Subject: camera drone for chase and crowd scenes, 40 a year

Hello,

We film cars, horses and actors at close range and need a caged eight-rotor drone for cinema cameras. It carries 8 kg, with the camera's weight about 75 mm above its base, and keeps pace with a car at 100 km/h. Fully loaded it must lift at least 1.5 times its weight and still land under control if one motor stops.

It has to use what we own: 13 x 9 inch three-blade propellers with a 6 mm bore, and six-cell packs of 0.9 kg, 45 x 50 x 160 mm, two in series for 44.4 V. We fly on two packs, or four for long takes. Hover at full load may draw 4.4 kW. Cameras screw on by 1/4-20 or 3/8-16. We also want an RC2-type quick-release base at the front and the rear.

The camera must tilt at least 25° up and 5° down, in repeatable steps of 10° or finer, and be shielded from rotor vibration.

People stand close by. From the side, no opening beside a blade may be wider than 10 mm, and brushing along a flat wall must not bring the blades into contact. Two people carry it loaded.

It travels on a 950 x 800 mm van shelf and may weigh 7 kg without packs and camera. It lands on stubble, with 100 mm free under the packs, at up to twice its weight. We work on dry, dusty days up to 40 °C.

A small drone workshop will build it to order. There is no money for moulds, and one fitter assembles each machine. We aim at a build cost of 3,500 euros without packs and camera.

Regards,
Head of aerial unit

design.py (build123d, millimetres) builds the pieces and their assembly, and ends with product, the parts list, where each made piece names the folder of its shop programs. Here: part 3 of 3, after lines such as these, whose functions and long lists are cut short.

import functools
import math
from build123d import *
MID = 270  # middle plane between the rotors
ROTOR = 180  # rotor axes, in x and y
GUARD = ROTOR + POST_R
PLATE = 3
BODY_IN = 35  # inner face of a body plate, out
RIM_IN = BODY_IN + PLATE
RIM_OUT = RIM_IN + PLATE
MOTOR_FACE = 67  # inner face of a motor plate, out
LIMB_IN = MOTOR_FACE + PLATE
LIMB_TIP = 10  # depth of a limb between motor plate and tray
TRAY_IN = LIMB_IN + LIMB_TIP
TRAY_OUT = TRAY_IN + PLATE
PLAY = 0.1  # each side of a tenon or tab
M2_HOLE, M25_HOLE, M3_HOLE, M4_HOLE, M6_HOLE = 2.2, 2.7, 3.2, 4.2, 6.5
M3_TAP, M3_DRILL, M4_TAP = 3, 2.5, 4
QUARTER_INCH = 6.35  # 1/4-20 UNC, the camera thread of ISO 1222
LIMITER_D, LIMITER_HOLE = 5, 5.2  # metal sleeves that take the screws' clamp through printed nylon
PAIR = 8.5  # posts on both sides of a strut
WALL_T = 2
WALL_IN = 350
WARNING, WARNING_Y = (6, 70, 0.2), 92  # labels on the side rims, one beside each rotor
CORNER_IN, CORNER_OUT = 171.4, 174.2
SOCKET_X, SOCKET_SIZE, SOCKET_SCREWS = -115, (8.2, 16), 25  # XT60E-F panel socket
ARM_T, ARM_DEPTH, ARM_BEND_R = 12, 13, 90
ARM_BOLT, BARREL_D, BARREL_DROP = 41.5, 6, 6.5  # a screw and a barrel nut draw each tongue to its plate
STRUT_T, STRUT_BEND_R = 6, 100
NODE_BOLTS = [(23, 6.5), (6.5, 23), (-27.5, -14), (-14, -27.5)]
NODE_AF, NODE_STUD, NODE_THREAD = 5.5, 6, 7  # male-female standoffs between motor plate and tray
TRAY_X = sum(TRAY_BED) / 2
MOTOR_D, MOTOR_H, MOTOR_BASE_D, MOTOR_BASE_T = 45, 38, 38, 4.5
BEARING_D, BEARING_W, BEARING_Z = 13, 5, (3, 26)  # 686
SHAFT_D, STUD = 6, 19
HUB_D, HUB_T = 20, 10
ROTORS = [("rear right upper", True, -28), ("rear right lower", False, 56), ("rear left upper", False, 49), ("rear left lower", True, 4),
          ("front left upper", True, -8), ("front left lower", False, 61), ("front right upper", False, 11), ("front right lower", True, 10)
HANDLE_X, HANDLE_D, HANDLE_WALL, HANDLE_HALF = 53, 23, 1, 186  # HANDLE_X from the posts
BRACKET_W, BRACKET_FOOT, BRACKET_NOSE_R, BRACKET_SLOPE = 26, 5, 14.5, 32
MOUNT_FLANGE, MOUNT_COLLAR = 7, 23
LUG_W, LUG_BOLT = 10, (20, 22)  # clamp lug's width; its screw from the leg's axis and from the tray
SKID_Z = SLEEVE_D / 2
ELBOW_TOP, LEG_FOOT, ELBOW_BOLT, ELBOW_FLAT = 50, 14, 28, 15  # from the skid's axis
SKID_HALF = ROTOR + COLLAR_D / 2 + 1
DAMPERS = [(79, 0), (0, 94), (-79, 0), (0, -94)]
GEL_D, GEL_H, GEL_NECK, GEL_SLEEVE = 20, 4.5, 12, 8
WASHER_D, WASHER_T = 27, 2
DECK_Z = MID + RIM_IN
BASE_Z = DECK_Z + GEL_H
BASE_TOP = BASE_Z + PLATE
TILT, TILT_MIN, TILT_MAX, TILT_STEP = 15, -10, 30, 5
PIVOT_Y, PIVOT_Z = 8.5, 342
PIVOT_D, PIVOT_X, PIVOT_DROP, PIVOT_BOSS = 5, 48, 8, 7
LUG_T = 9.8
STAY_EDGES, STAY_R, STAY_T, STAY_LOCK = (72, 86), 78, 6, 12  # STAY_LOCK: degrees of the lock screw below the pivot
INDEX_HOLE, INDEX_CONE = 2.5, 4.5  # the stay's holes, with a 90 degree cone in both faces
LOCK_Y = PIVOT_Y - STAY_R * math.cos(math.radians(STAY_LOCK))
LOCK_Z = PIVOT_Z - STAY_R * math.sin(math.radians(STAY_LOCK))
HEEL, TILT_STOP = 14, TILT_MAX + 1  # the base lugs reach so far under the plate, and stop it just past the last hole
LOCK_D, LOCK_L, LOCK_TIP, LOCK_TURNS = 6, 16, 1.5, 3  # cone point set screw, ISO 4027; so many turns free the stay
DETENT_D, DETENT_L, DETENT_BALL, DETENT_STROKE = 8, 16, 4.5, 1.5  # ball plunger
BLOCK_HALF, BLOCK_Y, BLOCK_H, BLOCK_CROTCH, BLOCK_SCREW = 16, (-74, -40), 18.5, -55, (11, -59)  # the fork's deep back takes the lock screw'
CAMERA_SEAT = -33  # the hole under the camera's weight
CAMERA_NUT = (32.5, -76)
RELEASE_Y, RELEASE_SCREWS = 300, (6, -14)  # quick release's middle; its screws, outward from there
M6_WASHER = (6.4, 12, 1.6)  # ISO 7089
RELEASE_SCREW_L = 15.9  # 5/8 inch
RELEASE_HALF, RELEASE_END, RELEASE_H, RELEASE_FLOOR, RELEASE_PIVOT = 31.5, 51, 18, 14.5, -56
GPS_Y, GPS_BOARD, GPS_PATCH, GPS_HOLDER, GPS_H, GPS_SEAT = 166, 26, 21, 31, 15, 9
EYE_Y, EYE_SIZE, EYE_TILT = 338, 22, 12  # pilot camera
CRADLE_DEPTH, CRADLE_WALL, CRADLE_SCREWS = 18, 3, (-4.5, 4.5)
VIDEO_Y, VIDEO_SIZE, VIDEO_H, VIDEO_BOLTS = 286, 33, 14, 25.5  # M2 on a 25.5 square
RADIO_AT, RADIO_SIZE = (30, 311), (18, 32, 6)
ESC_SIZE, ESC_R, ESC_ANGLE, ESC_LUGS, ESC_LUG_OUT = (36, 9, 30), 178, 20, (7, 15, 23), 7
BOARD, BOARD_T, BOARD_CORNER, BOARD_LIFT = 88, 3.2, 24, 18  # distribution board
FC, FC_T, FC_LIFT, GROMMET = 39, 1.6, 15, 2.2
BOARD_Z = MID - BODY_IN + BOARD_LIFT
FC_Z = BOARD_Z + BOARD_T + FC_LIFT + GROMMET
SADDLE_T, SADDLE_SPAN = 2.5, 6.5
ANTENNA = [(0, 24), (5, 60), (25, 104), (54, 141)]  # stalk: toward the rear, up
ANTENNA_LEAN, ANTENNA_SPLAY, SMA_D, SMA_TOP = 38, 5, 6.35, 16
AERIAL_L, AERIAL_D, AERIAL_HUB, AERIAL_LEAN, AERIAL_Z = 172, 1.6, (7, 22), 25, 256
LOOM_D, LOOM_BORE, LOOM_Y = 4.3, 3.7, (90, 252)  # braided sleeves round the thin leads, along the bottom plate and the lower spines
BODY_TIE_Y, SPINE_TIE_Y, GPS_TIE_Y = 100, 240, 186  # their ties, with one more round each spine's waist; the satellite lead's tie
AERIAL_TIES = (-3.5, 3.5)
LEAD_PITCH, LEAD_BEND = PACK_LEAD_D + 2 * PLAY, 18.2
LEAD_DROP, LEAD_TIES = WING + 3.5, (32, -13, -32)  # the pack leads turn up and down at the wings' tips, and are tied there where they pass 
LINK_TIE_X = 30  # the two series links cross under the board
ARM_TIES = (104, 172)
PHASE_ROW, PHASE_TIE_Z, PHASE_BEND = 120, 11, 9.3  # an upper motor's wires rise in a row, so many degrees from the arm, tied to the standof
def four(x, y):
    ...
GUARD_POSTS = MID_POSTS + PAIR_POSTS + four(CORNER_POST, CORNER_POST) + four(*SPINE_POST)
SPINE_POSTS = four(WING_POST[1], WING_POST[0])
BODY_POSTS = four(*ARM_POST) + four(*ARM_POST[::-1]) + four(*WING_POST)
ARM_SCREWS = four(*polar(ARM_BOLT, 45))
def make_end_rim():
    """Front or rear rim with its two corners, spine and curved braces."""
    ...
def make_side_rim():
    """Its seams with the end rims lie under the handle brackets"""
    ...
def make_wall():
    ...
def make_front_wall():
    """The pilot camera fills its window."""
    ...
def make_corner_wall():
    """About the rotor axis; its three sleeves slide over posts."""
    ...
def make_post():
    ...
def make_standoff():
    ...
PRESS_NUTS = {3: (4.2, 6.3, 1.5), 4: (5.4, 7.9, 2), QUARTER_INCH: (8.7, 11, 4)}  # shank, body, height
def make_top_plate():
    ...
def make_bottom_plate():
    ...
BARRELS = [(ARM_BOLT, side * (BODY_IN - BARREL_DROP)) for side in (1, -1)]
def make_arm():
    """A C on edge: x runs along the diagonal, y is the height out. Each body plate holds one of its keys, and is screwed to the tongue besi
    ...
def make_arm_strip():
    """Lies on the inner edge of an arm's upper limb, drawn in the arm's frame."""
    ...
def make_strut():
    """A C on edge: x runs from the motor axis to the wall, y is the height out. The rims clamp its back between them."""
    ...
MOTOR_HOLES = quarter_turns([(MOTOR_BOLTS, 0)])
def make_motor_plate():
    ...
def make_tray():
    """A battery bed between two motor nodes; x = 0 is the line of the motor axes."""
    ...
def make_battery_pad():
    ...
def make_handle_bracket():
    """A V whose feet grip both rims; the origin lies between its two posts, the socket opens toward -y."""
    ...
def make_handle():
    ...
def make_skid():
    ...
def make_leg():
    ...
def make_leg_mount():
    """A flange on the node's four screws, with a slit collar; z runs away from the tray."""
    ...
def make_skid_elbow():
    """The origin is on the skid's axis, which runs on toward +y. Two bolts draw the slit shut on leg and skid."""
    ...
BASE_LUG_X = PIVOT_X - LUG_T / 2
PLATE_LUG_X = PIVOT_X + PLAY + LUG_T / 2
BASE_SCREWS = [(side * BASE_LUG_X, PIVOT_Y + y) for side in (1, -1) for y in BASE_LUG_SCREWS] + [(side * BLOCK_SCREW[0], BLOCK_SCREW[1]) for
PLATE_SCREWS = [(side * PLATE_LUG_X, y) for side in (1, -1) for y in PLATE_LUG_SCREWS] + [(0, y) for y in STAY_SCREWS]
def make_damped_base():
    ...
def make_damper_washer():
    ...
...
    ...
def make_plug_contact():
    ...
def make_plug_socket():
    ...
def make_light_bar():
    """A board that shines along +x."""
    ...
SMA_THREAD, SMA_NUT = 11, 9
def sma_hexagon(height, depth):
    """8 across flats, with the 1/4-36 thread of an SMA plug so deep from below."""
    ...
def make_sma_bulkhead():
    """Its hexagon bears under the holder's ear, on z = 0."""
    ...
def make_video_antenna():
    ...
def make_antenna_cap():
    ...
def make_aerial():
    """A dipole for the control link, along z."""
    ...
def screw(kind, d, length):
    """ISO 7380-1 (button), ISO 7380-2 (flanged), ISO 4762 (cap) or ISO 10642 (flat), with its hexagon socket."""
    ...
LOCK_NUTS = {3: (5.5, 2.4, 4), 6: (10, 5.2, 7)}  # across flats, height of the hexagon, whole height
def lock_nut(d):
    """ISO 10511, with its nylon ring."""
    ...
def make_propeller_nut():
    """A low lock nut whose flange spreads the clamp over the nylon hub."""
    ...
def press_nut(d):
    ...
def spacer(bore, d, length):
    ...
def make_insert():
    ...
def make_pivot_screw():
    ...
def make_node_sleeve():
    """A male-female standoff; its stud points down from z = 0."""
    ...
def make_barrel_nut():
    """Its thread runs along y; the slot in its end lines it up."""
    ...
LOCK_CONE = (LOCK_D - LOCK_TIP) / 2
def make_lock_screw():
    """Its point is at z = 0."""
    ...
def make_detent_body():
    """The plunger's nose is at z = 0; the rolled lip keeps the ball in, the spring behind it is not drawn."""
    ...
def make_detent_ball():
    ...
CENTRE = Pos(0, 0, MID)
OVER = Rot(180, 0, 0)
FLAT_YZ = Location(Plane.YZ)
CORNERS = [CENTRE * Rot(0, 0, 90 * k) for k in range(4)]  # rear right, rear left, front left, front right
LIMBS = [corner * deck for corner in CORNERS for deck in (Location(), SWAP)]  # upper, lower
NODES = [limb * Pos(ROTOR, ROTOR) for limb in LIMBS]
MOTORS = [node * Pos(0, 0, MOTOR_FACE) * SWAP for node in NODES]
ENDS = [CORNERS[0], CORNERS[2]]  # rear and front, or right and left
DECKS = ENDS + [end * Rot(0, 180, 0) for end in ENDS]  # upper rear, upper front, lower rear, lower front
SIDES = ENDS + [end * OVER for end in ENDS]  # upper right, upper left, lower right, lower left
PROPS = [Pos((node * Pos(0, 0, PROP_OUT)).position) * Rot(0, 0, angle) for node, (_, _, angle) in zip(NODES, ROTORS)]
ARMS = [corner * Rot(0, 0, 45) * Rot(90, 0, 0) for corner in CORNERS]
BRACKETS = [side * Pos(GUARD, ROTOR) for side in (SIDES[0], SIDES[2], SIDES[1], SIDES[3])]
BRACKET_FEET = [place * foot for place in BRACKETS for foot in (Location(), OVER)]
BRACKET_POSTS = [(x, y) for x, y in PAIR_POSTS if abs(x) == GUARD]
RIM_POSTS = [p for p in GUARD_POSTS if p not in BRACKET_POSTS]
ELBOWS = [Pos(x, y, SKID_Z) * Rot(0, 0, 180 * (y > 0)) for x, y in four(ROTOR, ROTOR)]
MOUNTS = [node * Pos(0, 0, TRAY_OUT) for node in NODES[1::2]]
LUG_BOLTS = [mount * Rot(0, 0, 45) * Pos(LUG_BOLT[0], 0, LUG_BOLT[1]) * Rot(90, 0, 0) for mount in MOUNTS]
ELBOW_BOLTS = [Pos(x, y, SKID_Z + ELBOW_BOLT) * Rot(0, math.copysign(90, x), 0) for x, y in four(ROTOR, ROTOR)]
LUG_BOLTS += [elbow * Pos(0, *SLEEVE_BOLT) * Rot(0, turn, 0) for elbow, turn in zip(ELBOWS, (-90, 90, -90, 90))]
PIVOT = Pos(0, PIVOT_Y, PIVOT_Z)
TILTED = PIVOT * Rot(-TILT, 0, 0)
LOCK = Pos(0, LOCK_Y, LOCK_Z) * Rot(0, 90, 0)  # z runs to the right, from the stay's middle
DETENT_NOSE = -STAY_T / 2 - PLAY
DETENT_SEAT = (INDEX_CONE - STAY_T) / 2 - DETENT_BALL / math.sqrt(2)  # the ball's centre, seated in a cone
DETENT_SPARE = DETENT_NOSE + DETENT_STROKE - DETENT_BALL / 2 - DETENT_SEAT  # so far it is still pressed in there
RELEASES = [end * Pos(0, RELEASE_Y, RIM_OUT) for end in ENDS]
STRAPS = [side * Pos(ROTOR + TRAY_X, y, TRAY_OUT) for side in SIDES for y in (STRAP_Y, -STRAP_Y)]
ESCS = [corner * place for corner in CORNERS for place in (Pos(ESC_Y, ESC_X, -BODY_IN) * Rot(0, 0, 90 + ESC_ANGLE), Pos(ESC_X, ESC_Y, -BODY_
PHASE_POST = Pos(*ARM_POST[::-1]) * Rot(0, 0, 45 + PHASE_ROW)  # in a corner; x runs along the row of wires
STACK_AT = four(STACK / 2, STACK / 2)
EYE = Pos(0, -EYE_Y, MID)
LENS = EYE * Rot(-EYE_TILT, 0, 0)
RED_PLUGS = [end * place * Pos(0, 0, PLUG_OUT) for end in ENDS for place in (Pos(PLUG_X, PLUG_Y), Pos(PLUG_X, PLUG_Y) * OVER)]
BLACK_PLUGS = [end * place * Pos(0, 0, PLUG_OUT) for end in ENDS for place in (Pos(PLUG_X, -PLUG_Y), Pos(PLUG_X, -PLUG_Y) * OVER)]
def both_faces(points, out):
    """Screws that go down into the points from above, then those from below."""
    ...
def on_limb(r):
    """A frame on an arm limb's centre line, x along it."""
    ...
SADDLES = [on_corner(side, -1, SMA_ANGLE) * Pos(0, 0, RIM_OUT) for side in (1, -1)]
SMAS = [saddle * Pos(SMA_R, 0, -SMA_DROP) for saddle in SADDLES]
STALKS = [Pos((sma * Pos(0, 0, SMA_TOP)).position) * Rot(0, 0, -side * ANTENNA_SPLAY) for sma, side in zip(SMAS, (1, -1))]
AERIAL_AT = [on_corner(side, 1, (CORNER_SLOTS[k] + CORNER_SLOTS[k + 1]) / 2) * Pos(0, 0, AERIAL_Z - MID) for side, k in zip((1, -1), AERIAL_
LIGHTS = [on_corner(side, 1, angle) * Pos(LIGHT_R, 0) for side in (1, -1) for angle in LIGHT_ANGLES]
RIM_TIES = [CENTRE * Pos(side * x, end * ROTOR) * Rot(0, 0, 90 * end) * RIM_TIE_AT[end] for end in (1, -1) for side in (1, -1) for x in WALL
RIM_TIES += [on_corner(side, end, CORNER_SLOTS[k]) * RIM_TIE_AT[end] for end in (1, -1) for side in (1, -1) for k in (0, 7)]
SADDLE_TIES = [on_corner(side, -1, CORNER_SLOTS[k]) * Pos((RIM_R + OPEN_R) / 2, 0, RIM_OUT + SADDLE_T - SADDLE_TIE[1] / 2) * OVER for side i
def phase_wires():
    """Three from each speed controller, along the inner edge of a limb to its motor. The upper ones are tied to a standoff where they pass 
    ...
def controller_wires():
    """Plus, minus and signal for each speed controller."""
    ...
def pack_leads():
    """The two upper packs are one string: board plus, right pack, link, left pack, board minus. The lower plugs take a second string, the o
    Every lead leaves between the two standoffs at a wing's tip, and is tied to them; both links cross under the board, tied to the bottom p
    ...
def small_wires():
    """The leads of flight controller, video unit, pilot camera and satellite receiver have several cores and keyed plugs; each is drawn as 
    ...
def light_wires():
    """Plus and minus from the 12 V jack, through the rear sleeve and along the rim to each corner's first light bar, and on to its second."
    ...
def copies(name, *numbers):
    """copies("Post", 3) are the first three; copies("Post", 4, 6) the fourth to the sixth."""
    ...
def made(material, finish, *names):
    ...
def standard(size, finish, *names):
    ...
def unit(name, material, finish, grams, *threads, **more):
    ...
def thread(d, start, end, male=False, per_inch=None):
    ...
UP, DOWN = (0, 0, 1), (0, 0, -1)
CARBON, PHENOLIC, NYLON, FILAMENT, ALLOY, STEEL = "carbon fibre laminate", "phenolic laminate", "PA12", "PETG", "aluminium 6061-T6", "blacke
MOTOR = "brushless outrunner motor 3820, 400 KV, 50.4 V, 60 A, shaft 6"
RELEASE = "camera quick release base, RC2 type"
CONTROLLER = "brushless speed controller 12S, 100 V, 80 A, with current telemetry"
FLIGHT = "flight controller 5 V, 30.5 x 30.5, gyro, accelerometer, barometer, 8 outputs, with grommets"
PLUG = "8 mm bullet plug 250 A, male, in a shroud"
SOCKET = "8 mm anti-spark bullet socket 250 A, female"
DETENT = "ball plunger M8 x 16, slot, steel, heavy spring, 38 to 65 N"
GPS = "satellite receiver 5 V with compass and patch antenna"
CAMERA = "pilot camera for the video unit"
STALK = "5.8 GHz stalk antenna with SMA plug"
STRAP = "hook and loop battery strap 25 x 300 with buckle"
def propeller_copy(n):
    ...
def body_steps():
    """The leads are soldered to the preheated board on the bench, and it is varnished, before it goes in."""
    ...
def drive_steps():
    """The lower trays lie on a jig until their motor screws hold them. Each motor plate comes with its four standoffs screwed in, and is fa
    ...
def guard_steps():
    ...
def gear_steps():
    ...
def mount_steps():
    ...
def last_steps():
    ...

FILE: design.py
def joins():
    # The press nuts sit on the far side of their plates, so that their screws draw them in.
    found = [[f"Node nut-{n + 1}", f"Motor plate-{n // 4 + 1}", "press"] for n in range(32)]
    found += [[nut, "Top plate-1", "press"] for nut in copies("Damper nut", 4)] + [[nut, "Camera plate-1", "press"] for nut in copies("Plate nut", 2)]
    found += [[insert, "Camera cradle-1", "press"] for insert in copies("Cradle insert", 2)]
    found += [[f"Handle-{(n + 1) // 2}", f"Handle bracket-{n}", "glue"] for n in range(1, 5)] + [[f"Battery pad-{n}", f"Tray-{n}", "glue"] for n in range(1, 5)]
    found += [[f"{piece}-{n}", f"{base}-{(n + 1) // 2}", "glue"] for piece, base in (("Arm strip", "Arm"), ("Warning label", "Side rim")) for n in range(1, 9)]
    found += [[f"{sleeve}-{n + 1}", f"{piece}-{n // 4 + 1}", "glue"] for sleeve, piece in (("Bracket sleeve", "Handle bracket"), ("Mount sleeve", "Leg mount")) for n in range(16)]
    found += [[sleeve, "GPS holder-1", "glue"] for sleeve in copies("Holder sleeve", 2)]
    found += [[f"Light bar-{n + 1}", f"Corner wall-{n // 2 + 1}", "glue"] for n in range(4)]
    found += [["GPS receiver-1", "GPS holder-1", "glue"], ["Radio receiver-1", "End rim-3", "glue"]]  # both are stuck on with foam tape
    for n, skid in zip(range(1, 5), (1, 2, 2, 1)):
        found += [[f"Leg mount-{n}", f"Leg-{n}", "clamp"], [f"Skid elbow-{n}", f"Leg-{n}", "clamp"], [f"Skid elbow-{n}", f"Skid-{skid}", "clamp"], [f"Skid plug-{n}", f"Skid-{skid}", "press"],
                  *[[f"Strap-{k}", f"Tray-{(k + 1) // 2}", "tie"] for k in (n, n + 4)]]  # a strap runs through two slots and closes on itself by hook and loop
    found += [[f"Controller tie-{n}", other, "tie"] for n in range(1, 9) for other in (f"Speed controller-{n}", "Bottom plate-1")]
    found += [[f"Arm tie-{n + 1}", f"Arm-{n // 4 + 1}", "tie"] for n in range(16)] + [[f"Rim tie-{n + 1}", f"End rim-{3 + n // 4 % 2}", "tie"] for n in range(16)]
    found += [[f"Lead tie-{n}", f"Standoff-{post}", "tie"] for n, posts in enumerate([(9, 12)] * 3 + [(10, 11)] * 3, 1) for post in posts] + [["GPS tie-1", "End rim-1", "tie"]]
    found += [[f"Phase tie-{n}", f"Standoff-{post}", "tie"] for n, post in enumerate((5, 2, 7, 4), 1)]
    for n in (1, 2):
        ties = [(f"Spine tie-{n}", f"End rim-{n + 2}"), (f"Waist tie-{n}", f"End rim-{n + 2}"), (f"Spine tie-{n + 2}", "Bottom plate-1")]
        found += [[band, other, "tie"] for band, plate in ties for other in (plate, f"Loom sleeve-{n}")] + [[f"Link tie-{n}", "Bottom plate-1", "tie"]]
    found += [[f"Holder tie-{n + 1}", other, "tie"] for n in range(4) for other in (f"Antenna holder-{n // 2 + 1}", f"Corner wall-{4 - n // 2}")]
    return found + [[f"Aerial tie-{n + 1}", other, "tie"] for n in range(4) for other in (f"Aerial-{n // 2 + 1}", f"Corner wall-{n // 2 + 1}")]


LOCK_OUT = LOCK_TURNS * 360

if __name__ == "__main__":
    m3 = {length: screw("button", 3, length) for length in (8, 10, 12, 16, 20, 30)}
    end_rim, side_rim, wall, corner_wall, post, standoff = make_end_rim(), make_side_rim(), make_wall(), make_corner_wall(), make_post(), make_standoff()
    arm, strut, motor_plate, tray, pad = make_arm(), make_strut(), make_motor_plate(), make_tray(), make_battery_pad()
    arm_strip, warning = make_arm_strip(), make_warning_label()
    bracket, handle, leg, skid, mount, elbow = make_handle_bracket(), make_handle(), make_leg(), make_skid(), make_leg_mount(), make_skid_elbow()
    washer, base_lug, plate_lug, saddle = make_damper_washer(), make_base_lug(), make_plate_lug(), make_antenna_holder()
    motor_base, stator, windings, bearing, bell, cap = make_motor_base(), make_motor_stator(), make_motor_windings(), make_motor_bearing(), make_motor_bell(), make_motor_cap()
    cw, ccw, esc, lugs, gel, light, loom = make_propeller_cw(), make_propeller_ccw(), make_speed_controller(), make_controller_lugs(), make_gel_damper(), make_light_bar(), make_loom_sleeve()
    red_plug, black_plug, contact, socket = make_red_plug(), make_black_plug(), make_plug_contact(), make_plug_socket()
    nut3, nut6, press3, press4, camera_nut, barrel = lock_nut(3), lock_nut(6), press_nut(3), press_nut(4), press_nut(QUARTER_INCH), make_barrel_nut()
    sleeve, bracket_sleeve, mount_sleeve = make_node_sleeve(), spacer(M3_HOLE, LIMITER_D, BRACKET_FOOT), spacer(M3_HOLE, LIMITER_D, MOUNT_FLANGE)
    release, lever, lever_pivot, catch, strap, buckle = make_release_base(), make_release_lever(), make_release_pivot(), make_release_catch(), make_strap(), make_strap_buckle()
    arm_tie, rim_tie, saddle_tie, esc_tie, aerial_tie = (tie(*size) for size in (ARM_TIE, RIM_TIE, SADDLE_TIE, ESC_TIE, AERIAL_TIE))
    sma, stalk, stalk_cap, aerial, skid_plug, grommet, pivot_screw = make_sma_bulkhead(), make_video_antenna(), make_antenna_cap(), make_aerial(), make_skid_plug(), make_grommet(), make_pivot_screw()

    washer6, lead_tie, link_tie, spine_tie, waist_tie = spacer(*M6_WASHER), tie_round(LEAD_TIE), tie(*LINK_TIE), tie(*SPINE_TIE), tie_round(spine_and_lead(ROTOR, LOOM_D))
    sma_nut, sma_plug = sma_hexagon(2, 2), sma_hexagon(SMA_NUT, SMA_THREAD + SMA_NUT - SMA_TOP)
    m2, m25, m4, flat3, flat6 = screw("cap", 2, 6), screw("button", 2.5, 6), screw("button", 4, 20), screw("flat", 3, 8), screw("flat", 6, 30)
    flanged, quarter_inch = screw("flanged", 3, 16), screw("button", QUARTER_INCH, RELEASE_SCREW_L)
    prop_nut, holder_sleeve, phase_tie = make_propeller_nut(), spacer(M3_HOLE, LIMITER_D, PLATE), tie_round(post_and_wires())
    cap16, cap35 = (screw("cap", 3, length) for length in (16, 35))
    gel_sleeve, low_spacer, high_spacer, insert = spacer(M4_HOLE, GEL_SLEEVE, 2 * GEL_H + PLATE), spacer(M3_HOLE, 6, BOARD_LIFT), spacer(M3_TAP, 6, FC_LIFT), make_insert()
    assembly = Compound(children=[
        CENTRE * Pos(0, 0, -RIM_IN) * make_bottom_plate(),  # Bottom plate-1
        CENTRE * Pos(0, 0, BODY_IN) * make_top_plate(),  # Top plate-1
        *[Pos(x, y, MID - BODY_IN) * standoff for x, y in BODY_POSTS + SPINE_POSTS],  # Standoff
        *[place * m3[10] for place in both_faces(BODY_POSTS, RIM_IN)],  # Body screw
        *[place * turn * Pos(0, 0, -ARM_T / 2) * arm_strip for place in ARMS for turn in (Location(), OVER)],  # Arm strip
        *[place * Pos(0, 0, -ARM_T / 2) * arm for place in ARMS],  # Arm
        *[place * Pos(x, y) * barrel for place in ARMS for x, y in BARRELS],  # Barrel nut
        *[place * m3[12] for place in both_faces(ARM_SCREWS, RIM_IN)],  # Arm screw
        *[node * Rot(90, 0, 0) * Pos(0, 0, -STRUT_T / 2) * strut for node in NODES],  # Strut
        *[node * Pos(0, 0, MOTOR_FACE) * motor_plate for node in NODES],  # Motor plate
        *[side * Pos(ROTOR, 0, TRAY_IN) * tray for side in SIDES],  # Tray
        *[side * Pos(ROTOR + TRAY_X, 0, TRAY_OUT) * pad for side in SIDES],  # Battery pad
        *[node * Pos(x, y, MOTOR_FACE) * OVER * press3 for node in NODES for x, y in NODE_BOLTS],  # Node nut
        *[node * Pos(x, y, LIMB_IN) * sleeve for node in NODES for x, y in NODE_BOLTS],  # Node sleeve
        *[node * Pos(x, y, TRAY_OUT) * m3[8] for node in NODES[::2] for x, y in NODE_BOLTS],  # Node screw
        *[place * Pos(x, y) * mount_sleeve for place in MOUNTS for x, y in NODE_BOLTS],  # Mount sleeve
        *[place * Pos(x, y, MOUNT_FLANGE) * flanged for place in MOUNTS for x, y in NODE_BOLTS],  # Leg mount screw
        *[node * Pos(x, y, TRAY_OUT) * m3[20] for node in NODES for x, y in MOTOR_HOLES],  # Motor screw
        *[place * motor_base for place in MOTORS],  # Motor base
        *[place * stator for place in MOTORS],  # Motor stator
        *[place * windings for place in MOTORS],  # Motor windings
        *[place * Pos(0, 0, z) * bearing for place in MOTORS for z in BEARING_Z],  # Motor bearing
        *[place * bell for place in MOTORS],  # Motor bell
        *[place * cap for place in MOTORS],  # Motor cap
        *[place * cw for place, rotor in zip(PROPS, ROTORS) if rotor[1]],  # Propeller CW
        *[place * ccw for place, rotor in zip(PROPS, ROTORS) if not rotor[1]],  # Propeller CCW
        *[place * Pos(0, 0, MOTOR_H + HUB_T) * prop_nut for place in MOTORS],  # Propeller nut
        *[deck * Pos(0, 0, RIM_IN) * end_rim for deck in DECKS],  # End rim
        *[side * Pos(0, 0, RIM_IN) * side_rim for side in SIDES],  # Side rim
        *[side * Pos(WALL_IN + WALL_T / 2, y, RIM_OUT) * warning for side in SIDES for y in (WARNING_Y, -WARNING_Y)],  # Warning label
        *[Pos(x, y, MID - RIM_IN) * post for x, y in GUARD_POSTS],  # Post
        *[corner * Pos(0, WALL_IN + WALL_T) * Rot(90, 0, 0) * wall for corner in CORNERS[:2] + CORNERS[3:]],  # Wall
        CORNERS[2] * Pos(0, WALL_IN + WALL_T) * Rot(90, 0, 0) * make_front_wall(),  # Front wall-1
        *[corner * Pos(ROTOR, ROTOR) * corner_wall for corner in CORNERS],  # Corner wall
        *[place * m3[10] for place in both_faces(RIM_POSTS, RIM_OUT)],  # Rim screw
        *[place * m3[12] for place in both_faces(SPINE_POSTS, RIM_OUT)[2:]],  # Spine screw
        *[place * bracket for place in BRACKETS],  # Handle bracket
        *[foot * Pos(0, y, RIM_OUT) * bracket_sleeve for foot in BRACKET_FEET for y in (PAIR, -PAIR)],  # Bracket sleeve
        *[end * Pos(GUARD + HANDLE_X, HANDLE_HALF) * Rot(90, 0, 0) * handle for end in ENDS],  # Handle
        *[place * m3[16] for place in both_faces(BRACKET_POSTS, RIM_OUT + BRACKET_FOOT)],  # Bracket screw
        *[place * mount for place in MOUNTS],  # Leg mount
        *[place * Pos(0, 0, LUG_W / 2) * cap16 for place in LUG_BOLTS],  # Collar screw
        *[place * OVER * Pos(0, 0, LUG_W / 2) * nut3 for place in LUG_BOLTS],  # Collar nut
        *[place * Pos(0, 0, LEG_FOOT) * leg for place in ELBOWS],  # Leg
        *[place * elbow for place in ELBOWS],  # Skid elbow
        *[place * Pos(0, 0, ELBOW_FLAT) * cap35 for place in ELBOW_BOLTS],  # Elbow screw
        *[place * OVER * Pos(0, 0, ELBOW_FLAT) * nut3 for place in ELBOW_BOLTS],  # Elbow nut
        *[Pos(side * ROTOR, SKID_HALF, SKID_Z) * Rot(90, 0, 0) * skid for side in (1, -1)],  # Skid
        *[place * Pos(0, ROTOR - SKID_HALF) * Rot(90, 0, 0) * skid_plug for place in ELBOWS],  # Skid plug
        *[Pos(x, y, MID + BODY_IN) * OVER * press4 for x, y in DAMPERS],  # Damper nut
        *[Pos(x, y, DECK_Z) * gel_sleeve for x, y in DAMPERS],  # Damper sleeve
        *[place * gel for place in [Pos(x, y, DECK_Z) for x, y in DAMPERS] + [Pos(x, y, BASE_TOP + GEL_H) * OVER for x, y in DAMPERS]],  # Gel damper
        *[Pos(x, y, BASE_TOP + GEL_H) * washer for x, y in DAMPERS],  # Damper washer
        *[Pos(x, y, BASE_TOP + GEL_H + WASHER_T) * m4 for x, y in DAMPERS],  # Damper screw
        Pos(0, 0, BASE_Z) * make_damped_base(),  # Damped base-1
        *[PIVOT * Pos(side * BASE_LUG_X - LUG_T / 2, 0) * FLAT_YZ * base_lug for side in (1, -1)],  # Base lug
        Pos(0, 0, BASE_TOP) * make_tilt_block(),  # Tilt block-1
        *[Pos(x, y, BASE_Z) * OVER * m3[8] for x, y in BASE_SCREWS],  # Base screw
        *[PIVOT * Rot(0, side * 90, 0) * Pos(0, 0, PIVOT_X) * pivot_screw for side in (1, -1)],  # Pivot screw
        TILTED * Pos(0, 0, PIVOT_DROP) * make_camera_plate(),  # Camera plate-1
        *[TILTED * Pos(side * PLATE_LUG_X - LUG_T / 2, 0) * FLAT_YZ * plate_lug for side in (1, -1)],  # Plate lug
        TILTED * Pos(-STAY_T / 2, 0) * FLAT_YZ * make_tilt_stay(),  # Tilt stay-1
        *[TILTED * Pos(x, y, PIVOT_DROP + PLATE) * flat3 for x, y in PLATE_SCREWS],  # Plate screw
        *[TILTED * Pos(side * CAMERA_NUT[0], CAMERA_NUT[1], PIVOT_DROP) * OVER * camera_nut for side in (1, -1)],  # Plate nut
        LOCK * Pos(0, 0, (STAY_T - INDEX_CONE + LOCK_TIP) / 2) * make_lock_screw(),  # Lock screw-1
        LOCK * Pos(0, 0, DETENT_NOSE) * make_detent_body(),  # Detent body-1
        LOCK * Pos(0, 0, DETENT_SEAT) * make_detent_ball(),  # Detent ball-1
        *[place * release for place in RELEASES],  # Quick release
        *[place * Pos(0, RELEASE_PIVOT, RELEASE_H) * lever for place in RELEASES],  # Release lever
        *[place * Pos(0, RELEASE_PIVOT, RELEASE_H + 5) * lever_pivot for place in RELEASES],  # Release pivot
        *[place * Pos(-RELEASE_HALF - 5.5, 30, 5) * catch for place in RELEASES],  # Release catch
        *[place * Pos(0, RELEASE_SCREWS[0], RELEASE_FLOOR) * flat6 for place in RELEASES],  # Release bolt
        *[place * Pos(0, y, -PLATE) * OVER * washer6 for place in RELEASES for y in RELEASE_SCREWS],  # Release washer
        *[place * Pos(0, RELEASE_SCREWS[0], -PLATE - M6_WASHER[2]) * OVER * nut6 for place in RELEASES],  # Release nut
        *[place * Pos(0, RELEASE_SCREWS[1], -PLATE - M6_WASHER[2]) * OVER * quarter_inch for place in RELEASES],  # Release screw
        *[place * strap for place in STRAPS],  # Strap
        *[place * Pos(STRAP_LOOP[2][0], 0, 14.5) * Rot(0, 0, 90) * buckle for place in STRAPS],  # Strap buckle
        *[place * esc for place in ESCS],  # Speed controller
        *[place * Pos(-ESC_SIZE[0] / 2, 0) * lugs for place in ESCS],  # Controller lugs
        *[place * Pos(0, 0, ESC_TIE[0] / 2 - PLATE) * Rot(0, 0, 90 if k % 2 else -90) * Rot(0, -90, 0) * esc_tie for k, place in enumerate(ESCS)],  # Controller tie
        Pos(0, 0, BOARD_Z) * make_power_board(),  # Power board-1
        Pos(0, 0, FC_Z) * make_flight_controller(),  # Flight controller-1
        *[Pos(x, y, FC_Z) * grommet for x, y in STACK_AT],  # Grommet
        *[Pos(x, y, MID - BODY_IN) * low_spacer for x, y in STACK_AT],  # Board spacer
        *[Pos(x, y, BOARD_Z + BOARD_T) * high_spacer for x, y in STACK_AT],  # Stack spacer
        *[Pos(x, y, MID - RIM_IN) * OVER * m3[30] for x, y in STACK_AT],  # Stack screw
        *[Pos(x, y, FC_Z + FC_T + GROMMET) * m3[12] for x, y in STACK_AT],  # Grommet screw
        Pos(SOCKET_X, 0, MID + BODY_IN) * make_accessory_socket(),  # Accessory socket-1
        *[Pos(SOCKET_X, side * SOCKET_SCREWS / 2, DECK_Z) * m25 for side in (1, -1)],  # Socket screw
        *[place * red_plug for place in RED_PLUGS],  # Red plug
        *[place * black_plug for place in BLACK_PLUGS],  # Black plug
        *[place * Pos(0, 0, PLUG_FLOOR) * contact for place in RED_PLUGS],  # Plug contact
        *[place * Pos(0, 0, PLUG_FLOOR) * socket for place in BLACK_PLUGS],  # Plug socket
        *[place * light for place in LIGHTS],  # Light bar
        *[end * loom for end in ENDS],  # Loom sleeve
        CENTRE * Pos(0, 0, RIM_OUT) * make_gps_holder(),  # GPS holder-1
        *[Pos(x, y, MID + RIM_OUT) * holder_sleeve for x, y in SPINE_POSTS[:2]],  # Holder sleeve
        *[Pos(x, y, MID + RIM_OUT + PLATE) * m3[16] for x, y in SPINE_POSTS[:2]],  # Holder screw
        CENTRE * Pos(0, GPS_Y, RIM_OUT + GPS_SEAT) * make_gps_receiver(),  # GPS receiver-1
        CENTRE * Pos(0, GPS_Y, RIM_OUT + GPS_SEAT + GPS_T) * make_gps_patch(),  # GPS patch-1
        EYE * make_camera_cradle(),  # Camera cradle-1
        *[EYE * Pos(0, y, -RIM_IN) * OVER * insert for y in CRADLE_SCREWS],  # Cradle insert
        *[EYE * Pos(0, y, -RIM_OUT) * OVER * m3[8] for y in CRADLE_SCREWS],  # Cradle screw
        LENS * make_pilot_camera(),  # Pilot camera-1
        LENS * Rot(90, 0, 0) * Pos(0, 0, 16) * make_camera_lens(),  # Camera lens-1
        *[EYE * Rot(0, side * 90, 0) * Pos(0, 0, CRADLE_HALF) * m2 for side in (1, -1)],  # Camera screw
        CENTRE * Pos(0, -VIDEO_Y, -RIM_IN) * make_video_unit(),  # Video unit-1
        *[CENTRE * Pos(x, y - VIDEO_Y, -RIM_OUT) * OVER * m2 for x, y in four(VIDEO_BOLTS / 2, VIDEO_BOLTS / 2)],  # Video screw
        CENTRE * Pos(*RADIO_AT, -RIM_IN) * make_radio(),  # Radio receiver-1
        *[place * saddle for place in SADDLES],  # Antenna holder
        *[place * sma for place in SMAS],  # Antenna jack
        *[place * Pos(0, 0, SADDLE_T) * sma_nut for place in SMAS],  # Jack nut
        *[place * Pos(0, 0, SMA_TOP - SMA_NUT) * sma_plug for place in SMAS],  # Antenna plug
        *[place * stalk for place in STALKS],  # Video antenna
        *[place * Pos(0, *ANTENNA[-1]) * Rot(-ANTENNA_LEAN, 0, 0) * stalk_cap for place in STALKS],  # Antenna cap
        *[place * Pos(CORNER_OUT + AERIAL_HUB[0] / 2, 0) * Rot(side * AERIAL_LEAN, 0, 0) * aerial for place, side in zip(AERIAL_AT, (1, -1))],  # Aerial
        *[place * Pos(CORNER_IN - PLAY + AERIAL_TIE[0] / 2, -side * z * math.tan(math.radians(AERIAL_LEAN)), z) * Rot(90, 0, 0) * aerial_tie for place, side in zip(AERIAL_AT, (1, -1)) for z in AERIAL_TIES],  # Aerial tie
        *[place * saddle_tie for place in SADDLE_TIES],  # Holder tie
        *[place * rim_tie for place in RIM_TIES],  # Rim tie
        *[end * Pos(0, 0, z) * lead_tie for end in ENDS for z in LEAD_TIES],  # Lead tie
        *[CENTRE * Pos(x, LEAD_PITCH / 2, LINK_TIE[1] / 2 - RIM_IN) * Rot(0, 0, 90) * OVER * link_tie for x in (LINK_TIE_X, -LINK_TIE_X)],  # Link tie
        *[end * Pos(0, y, SPINE_TIE[0] / 2 - out) * Rot(0, -90, 0) * spine_tie for y, out in ((SPINE_TIE_Y, RIM_OUT), (BODY_TIE_Y, RIM_IN)) for end in ENDS],  # Spine tie
        *[end * Pos(0, ROTOR, -RIM_IN) * Rot(90, 0, 0) * waist_tie for end in ENDS],  # Waist tie
        CENTRE * Pos(0, GPS_TIE_Y, RIM_IN) * Rot(-90, 0, 0) * tie_round(spine_and_lead(GPS_TIE_Y, 2)),  # GPS tie-1
        *[limb * on_limb(r) * Pos(0, 0, (ARM_DEPTH - ARM_TIE[1]) / 2) * Rot(0, 0, 90) * arm_tie for limb in LIMBS for r in ARM_TIES],  # Arm tie
        *[corner * PHASE_POST * Pos(0, 0, PHASE_TIE_Z) * phase_tie for corner in CORNERS],  # Phase tie
    ])

    camera_point = tuple((TILTED * Pos(0, CAMERA_SEAT, PIVOT_DROP + PLATE)).position)
    product = {
        "name": "Caged coaxial octocopter cinelifter",
        "yearly": 40,
        "pieces": {
            **made(CARBON, "#1d1e20 plastic", "Arm"),
            **made(PHENOLIC, "#38393b plastic", "Bottom plate", "Top plate", "Strut", "Motor plate", "Tray", "End rim", "Side rim", "Wall", "Front wall", "Damped base", "Damper washer", "Camera plate", "Handle", "Leg", "Skid"),
            **made(FILAMENT, "#2b2b2f plastic", "Corner wall"),
            **made(NYLON, "#2b2b2f plastic", "Handle bracket", "Leg mount", "Skid elbow", "GPS holder", "Camera cradle", "Antenna holder"),
            **made(ALLOY, "black anodised", "Post", "Standoff", "Base lug", "Plate lug", "Tilt stay", "Tilt block"),
            **made("rubber", "black rubber", "Battery pad"),
            **made("FR4", "black plastic", "Power board"),
            # Screws in tapped metal take medium threadlocker, except the tilt lock's, which has a nylon patch; through screws have nylon-insert nuts.
            **standard("ISO7380 M3x8", STEEL, "Base screw", "Cradle screw", "Node screw"),
            **standard("ISO7380 M3x10", STEEL, "Body screw", "Rim screw"),
            **standard("ISO7380 M3x12", "stainless steel", "Spine screw", "Grommet screw", "Arm screw"),
            **standard("ISO7380 M3x16", STEEL, "Bracket screw", "Holder screw"),
            **standard("ISO7380 M3x20", STEEL, "Motor screw"),
            **standard("ISO7380 M3x30", STEEL, "Stack screw"),
            **standard("ISO7380 M2.5x6", STEEL, "Socket screw"),
            **standard("ISO7380 M4x20", "stainless steel", "Damper screw"),
            **standard("ISO10642 M6x30", "stainless steel", "Release bolt"),
            **standard("ISO7089 M6", "stainless steel", "Release washer"),
            **standard("ISO10642 M3x8", STEEL, "Plate screw"),
            **standard("ISO4762 M2x6", STEEL, "Camera screw", "Video screw"),
            **standard("ISO4762 M3x16", STEEL, "Collar screw"),
            **standard("ISO4762 M3x35", STEEL, "Elbow screw"),
            **standard("ISO10511 M3", STEEL, "Collar nut", "Elbow nut"),
            **standard("ISO7040 M6", STEEL, "Release nut"),
            "Propeller nut": unit("flanged nylon-insert lock nut M6, low, flange 14.2", "mild steel", STEEL, 3.6, thread(SHAFT_D, (0, 0, 0), (0, 0, LOCK_NUTS[SHAFT_D][2]))),
            **standard("CLINCH M3", STEEL, "Node nut"),
            **standard("CLINCH M4", "zinc steel", "Damper nut"),
            "Plate nut": unit("self-clinching nut 1/4-20 UNC", "stainless steel", "stainless steel", 2.2, thread(QUARTER_INCH, (0, 0, -0.9), (0, 0, PRESS_NUTS[QUARTER_INCH][2]), per_inch=20)),
            **standard("INSERT M3x5", "brass", "Cradle insert"),
            "Pivot screw": unit("shoulder screw 5 x 10, M4, 12.9", "alloy steel 12.9", STEEL, 4, thread(4, (0, 0, -2), (0, 0, -8), True)),
            "Lock screw": unit("cone point set screw ISO 4027 M6 x 16, with nylon patch", "stainless steel", STEEL, 2.5, thread(LOCK_D, (0, 0, LOCK_CONE), (0, 0, LOCK_L), True)),
            "Detent body": unit(DETENT, "mild steel", STEEL, 4.8, thread(DETENT_D, (0, 0, -DETENT_L), (0, 0, 0), True)),
            "Detent ball": unit(DETENT, "hardened steel", "hardened steel", 0.4),
            "Release screw": unit("button head socket screw 1/4-20 UNC x 5/8", "stainless steel", "stainless steel", 4.7, thread(QUARTER_INCH, (0, 0, 0), (0, 0, -RELEASE_SCREW_L), True, 20)),
            "Leg mount screw": unit("flanged button head socket screw ISO 7380-2 M3 x 16, 10.9", "alloy steel 10.9", STEEL, 1, thread(3, (0, 0, 0), (0, 0, -16), True)),
            "Barrel nut": unit("cross dowel barrel nut M3, 6 x 12, slotted, aluminium", "aluminium 7075", "plain aluminium", 0.8, thread(3, (0, -BARREL_D / 2, 0), (0, BARREL_D / 2, 0))),
            "Node sleeve": unit("male-female hexagon standoff M3 x 10 + 6, 5.5 across flats, aluminium", "aluminium 7075", "black anodised", 0.7,
                                thread(3, (0, 0, 0), (0, 0, -NODE_STUD), True), thread(3, (0, 0, LIMB_TIP), (0, 0, LIMB_TIP - NODE_THREAD))),
            "Bracket sleeve": unit("aluminium round spacer M3 x 5, plain, outside 5", "aluminium", "black anodised", 0.16),
            "Mount sleeve": unit("aluminium round spacer M3 x 7, plain, outside 5", "aluminium", "black anodised", 0.22),
            "Holder sleeve": unit("aluminium round spacer M3 x 3, plain, outside 5", "aluminium", "black anodised", 0.09),
            "Damper sleeve": unit("aluminium round spacer M4 x 12, plain, outside 8", "aluminium", "plain aluminium", 1.2),
            "Board spacer": unit("round spacer M3 x 18, bore 3.2, outside 6, nylon", "pa6", "black plastic", 0.4),
            "Stack spacer": unit("aluminium round spacer M3 x 15, threaded, outside 6", "aluminium", "plain aluminium", 0.9, thread(3, (0, 0, 0), (0, 0, FC_LIFT))),
            # The motor's cap has a knurled face that drives the propeller's hub; it is drawn smooth
            "Motor base": unit(MOTOR, "aluminium 7075", "black anodised", 16, *[thread(3, (x, y, 0), (x, y, MOTOR_BASE_T)) for x, y in MOTOR_HOLES]),
            "Motor stator": unit(MOTOR, "silicon steel", "grey steel", 68),
            "Motor windings": unit(MOTOR, "copper", "copper", 42),
            "Motor bearing": unit(MOTOR, "bearing steel", "steel", 2.7),
            "Motor bell": unit(MOTOR, "steel with neodymium magnets", "#303034 paint", 60),
            "Motor cap": unit(MOTOR, "aluminium and steel", "#b3202a paint", 19, thread(6, (0, 0, MOTOR_H), (0, 0, MOTOR_H + STUD), True)),
            "Propeller CW": unit("propeller 13 x 9, three blades, clockwise, bore 6", "glass-filled nylon", "#141416 plastic", 38),
            "Propeller CCW": unit("propeller 13 x 9, three blades, anticlockwise, bore 6", "glass-filled nylon", "#141416 plastic", 38),
            "Speed controller": unit(CONTROLLER, "FR4 in shrink sleeve", "#1c1e22 plastic", 22),
            "Controller lugs": unit(CONTROLLER, "tinned copper", "tin", 2),
            "Flight controller": unit(FLIGHT, "FR4", "#1f3f9a plastic", 10),
            "Grommet": unit(FLIGHT, "silicone", "#c0281e rubber", 0.15),
            "Video unit": unit("digital video transmitter 12 V, 10 W", "aluminium", "plain aluminium", 30, *[thread(2, (x, y, 0), (x, y, 5)) for x, y in four(VIDEO_BOLTS / 2, VIDEO_BOLTS / 2)]),
            "Pilot camera": unit(CAMERA, "ABS", "black plastic", 9, *[thread(2, (side * EYE_SIZE / 2, 0, 0), (side * (EYE_SIZE / 2 - 4), 0, 0)) for side in (1, -1)]),
            "Camera lens": unit(CAMERA, "glass", "#0c1220 plastic", 0.5),
            "Radio receiver": unit("radio control receiver 5 V, 900 MHz, two aerials", "FR4 in shrink sleeve", "white plastic", 4),
            "GPS receiver": unit(GPS, "FR4", "#2b5d94 plastic", 6),
            "GPS patch": unit(GPS, "ceramic", "#f1e6dc plastic", 8),
            "Accessory socket": unit("XT60E-F panel socket 30 A", "nylon", "#e9b824 plastic", 6, *[thread(2.5, (0, side * SOCKET_SCREWS / 2, 0), (0, side * SOCKET_SCREWS / 2, -4)) for side in (1, -1)]),
            # The packs are not fitted. The drone flies on the two upper ones; the lower trays take a second pair for longer flights.
            "Red plug": unit(PLUG, "nylon", "#d8281e plastic", 4),
            "Plug contact": unit(PLUG, "brass", "gold", 4.2),
            "Black plug": unit(SOCKET, "nylon", "black plastic", 4),
            "Plug socket": unit(SOCKET, "brass", "gold", 2.5),
            "Loom sleeve": unit("braided cable sleeve 4 mm, PET", "PET", "black plastic", 0.5, flexible=True),
            "Light bar": unit("LED light bar 12 V, 0.4 W", "FR4", "black plastic", 1.2),
            "Antenna jack": unit("SMA bulkhead jack on a coaxial pigtail", "brass", "gold", 4, thread(SMA_D, (0, 0, 0), (0, 0, SMA_THREAD), True, 36)),
            "Jack nut": unit("SMA panel nut 1/4-36", "brass", "gold", 0.4, thread(SMA_D, (0, 0, 0), (0, 0, 2), per_inch=36)),
            "Antenna plug": unit(STALK, "brass", "gold", 3, thread(SMA_D, (0, 0, 0), (0, 0, SMA_THREAD + SMA_NUT - SMA_TOP), per_inch=36)),
            "Video antenna": unit(STALK, "coaxial cable", "black plastic", 6),
            "Antenna cap": unit(STALK, "PC", "white plastic", 3),
            "Aerial": unit("900 MHz dipole aerial", "wire in PVC", "black plastic", 4),
            # The quick release's lever and catch move and are sprung; they are drawn fixed, without a camera's plate
            "Quick release": unit(RELEASE, "die-cast aluminium", "#26272a paint", 105, thread(QUARTER_INCH, (0, RELEASE_SCREWS[1], 0), (0, RELEASE_SCREWS[1], RELEASE_FLOOR), per_inch=20)),
            "Release lever": unit(RELEASE, "die-cast aluminium", "#26272a paint", 8),
            "Release pivot": unit(RELEASE, "steel", "chrome", 5),
            "Release catch": unit(RELEASE, "aluminium", "plain aluminium", 9),
            "Strap": unit(STRAP, "fabric", "#232428 fabric", 8),
            "Strap buckle": unit(STRAP, "steel", "chrome", 3),
            "Arm strip": unit("self-adhesive rubber strip 12 x 1, 128 long", "rubber", "black rubber", 1.8),
            "Warning label": unit("self-adhesive label 70 x 6, HANDS OFF: PULL PLUGS FIRST", "vinyl", "#e9b824 plastic", 0.1),
            "Gel damper": unit("silicone gel damper half 20 x 7", "silicone", "#2a2a2c rubber", 1.4),
            "Skid plug": unit("tube end plug for tube dia. 22 x 1", "rubber", "black rubber", 5),
            **{name: unit("cable tie 2.5 x 100, nylon, 80 N", "pa66", "black plastic", 0.3, flexible=True) for name in ("Aerial tie", "Holder tie", "Rim tie", "Lead tie", "Link tie", "Spine tie", "Waist tie", "GPS tie", "Arm tie", "Phase tie")},
            "Controller tie": unit("cable tie 2.5 x 160, nylon, 80 N", "pa66", "black plastic", 0.4, flexible=True),
        },
        "bodies": {
            "frame": ["Bottom plate-1"],
            **{name: [f"Motor bell-{n}", f"Motor cap-{n}", propeller_copy(n), f"Propeller nut-{n}"] for n, (name, _, _) in enumerate(ROTORS, 1)},
            "camera plate": ["Camera plate-1", "Tilt stay-1", *copies("Plate lug", 2), *copies("Plate screw", 6), *copies("Plate nut", 2)],
            "lock screw": ["Lock screw-1"],
            "detent ball": ["Detent ball-1"],
        },
        "joins": joins(),

        "joints": [
            *[{"name": name, "type": "hinge", "on": "frame", "moves": name, "at": tuple(place.position), "axis": DOWN if clockwise else UP} for (name, clockwise, _), place in zip(ROTORS, PROPS)],
            # Slackened by three turns the lock screw is clear of the stay and still six threads deep in the block; the plunger then holds the camera at each step.
            {"name": "lock", "type": "screw", "on": "frame", "moves": "lock screw", "at": (BLOCK_HALF, LOCK_Y, LOCK_Z), "axis": (1, 0, 0), "pitch": 1, "range": (0, LOCK_OUT)},
            {"name": "tilt", "type": "hinge", "on": "frame", "moves": "camera plate", "at": (0, PIVOT_Y, PIVOT_Z), "axis": (-1, 0, 0), "range": (TILT_REST - TILT, TILT_STOP - TILT),
             "after": {"lock": LOCK_OUT}, "holds_by": ["Lock screw-1", "Tilt stay-1"]},
            {"name": "detent", "type": "slide", "on": "frame", "moves": "detent ball", "at": (DETENT_SEAT, LOCK_Y, LOCK_Z), "axis": (-1, 0, 0), "range": (-DETENT_SPARE, DETENT_STROKE - DETENT_SPARE)},
        ],
        "followers": [{"joint": "detent", "between": ["Detent ball-1", "Tilt stay-1"], "toward": -1}],
        "stops": [{"joint": "tilt", "at": TILT_STOP - TILT, "between": ["Camera plate-1", "Base lug-1"]}, {"joint": "tilt", "at": TILT_REST - TILT, "between": ["Camera plate-1", "Tilt block-1"]}],
        # 400 rpm/V is 0.024 N m/A: 30 A steady and 60 A at peak, where the controllers limit it; 12,000 rpm in fast flight.
        # The eight rotors lift 180 N at rated torque and 360 N at peak; with packs and payload the drone may weigh 182 N, so larger motors are needed.
        "drives": [{"joint": name, "by": [f"Motor stator-{n}", f"Motor bell-{n}"], "rated": 0.7, "peak": 1.4, "speed": 72000} for n, (name, _, _) in enumerate(ROTORS, 1)],
        "tools": [{"on": "Camera plate-1", "at": camera_point, "payload_kg": 8}],
        "carries": [{"on": ["Camera plate-1"], "newtons": 80}],
        "balances": True,
        # Pack rail, 44.4 V (50.4 V full): one string of two six-cell packs on the upper trays, and a second beside it if the lower trays are used, by 250 A plugs and 8 AWG leads.
        #   100 A in hover at full load; 8 x 47 = 376 A with every motor at peak torque and full speed, which is 188 A a string.
        #   The flight controller adds up the controllers' current telemetry and holds each fitted string to 190 A. The rail has no fuse, which would drop the drone.
        #   Each of the eight motors: its own 80 A speed controller, fed by a 14 AWG pair from the board; three phase wires along the limb; one signal lead from the flight controller.
        #   The surge diode clamps at 82 V; controllers, capacitors and converters bear 100 V.
        #   Accessory socket: pack voltage, through a 10 A ceramic fuse that breaks 10 kA. Each converter has a 1 A fuse behind a resistor that holds a short to 34 A.
        # 12 V rail, 1 A, from the board: the four light bars, and the video unit, which feeds the pilot camera by its own cable and the two stalk antennas by coaxial cable.
        # 5 V rail, 1 A, from the board: the flight controller, and through its sockets the satellite receiver and the radio receiver with its two aerials.
        # There are no brakes, encoders, fans or stop button: the radio's disarm switch and the failsafe stop the motors, and pulling the plugs cuts the supply.
        "cables": phase_wires() + controller_wires() + pack_leads() + small_wires() + light_wires(),
        "order": body_steps() + drive_steps() + guard_steps() + gear_steps() + mount_steps() + last_steps(),
        "show": [
            {"move": {"lock": LOCK_OUT}, "seconds": 0.5}, {"move": {"tilt": TILT_MIN - TILT}, "seconds": 0.7}, {"move": {"tilt": TILT_MAX - TILT}, "seconds": 0.8},
            {"move": {"tilt": 0}, "seconds": 0.4}, {"move": {"lock": 0}, "seconds": 0.5},
            {"move": {name: 2160 for name, _, _ in ROTORS}, "seconds": 3.5, "steady": True},
        ],
        "spec": {"grams": 6600, "volts": 44.4, "watts": 4400, "mates": [["Plate nut-1", "1/4-20"], ["Quick release-1", "1/4-20"]]},
    }
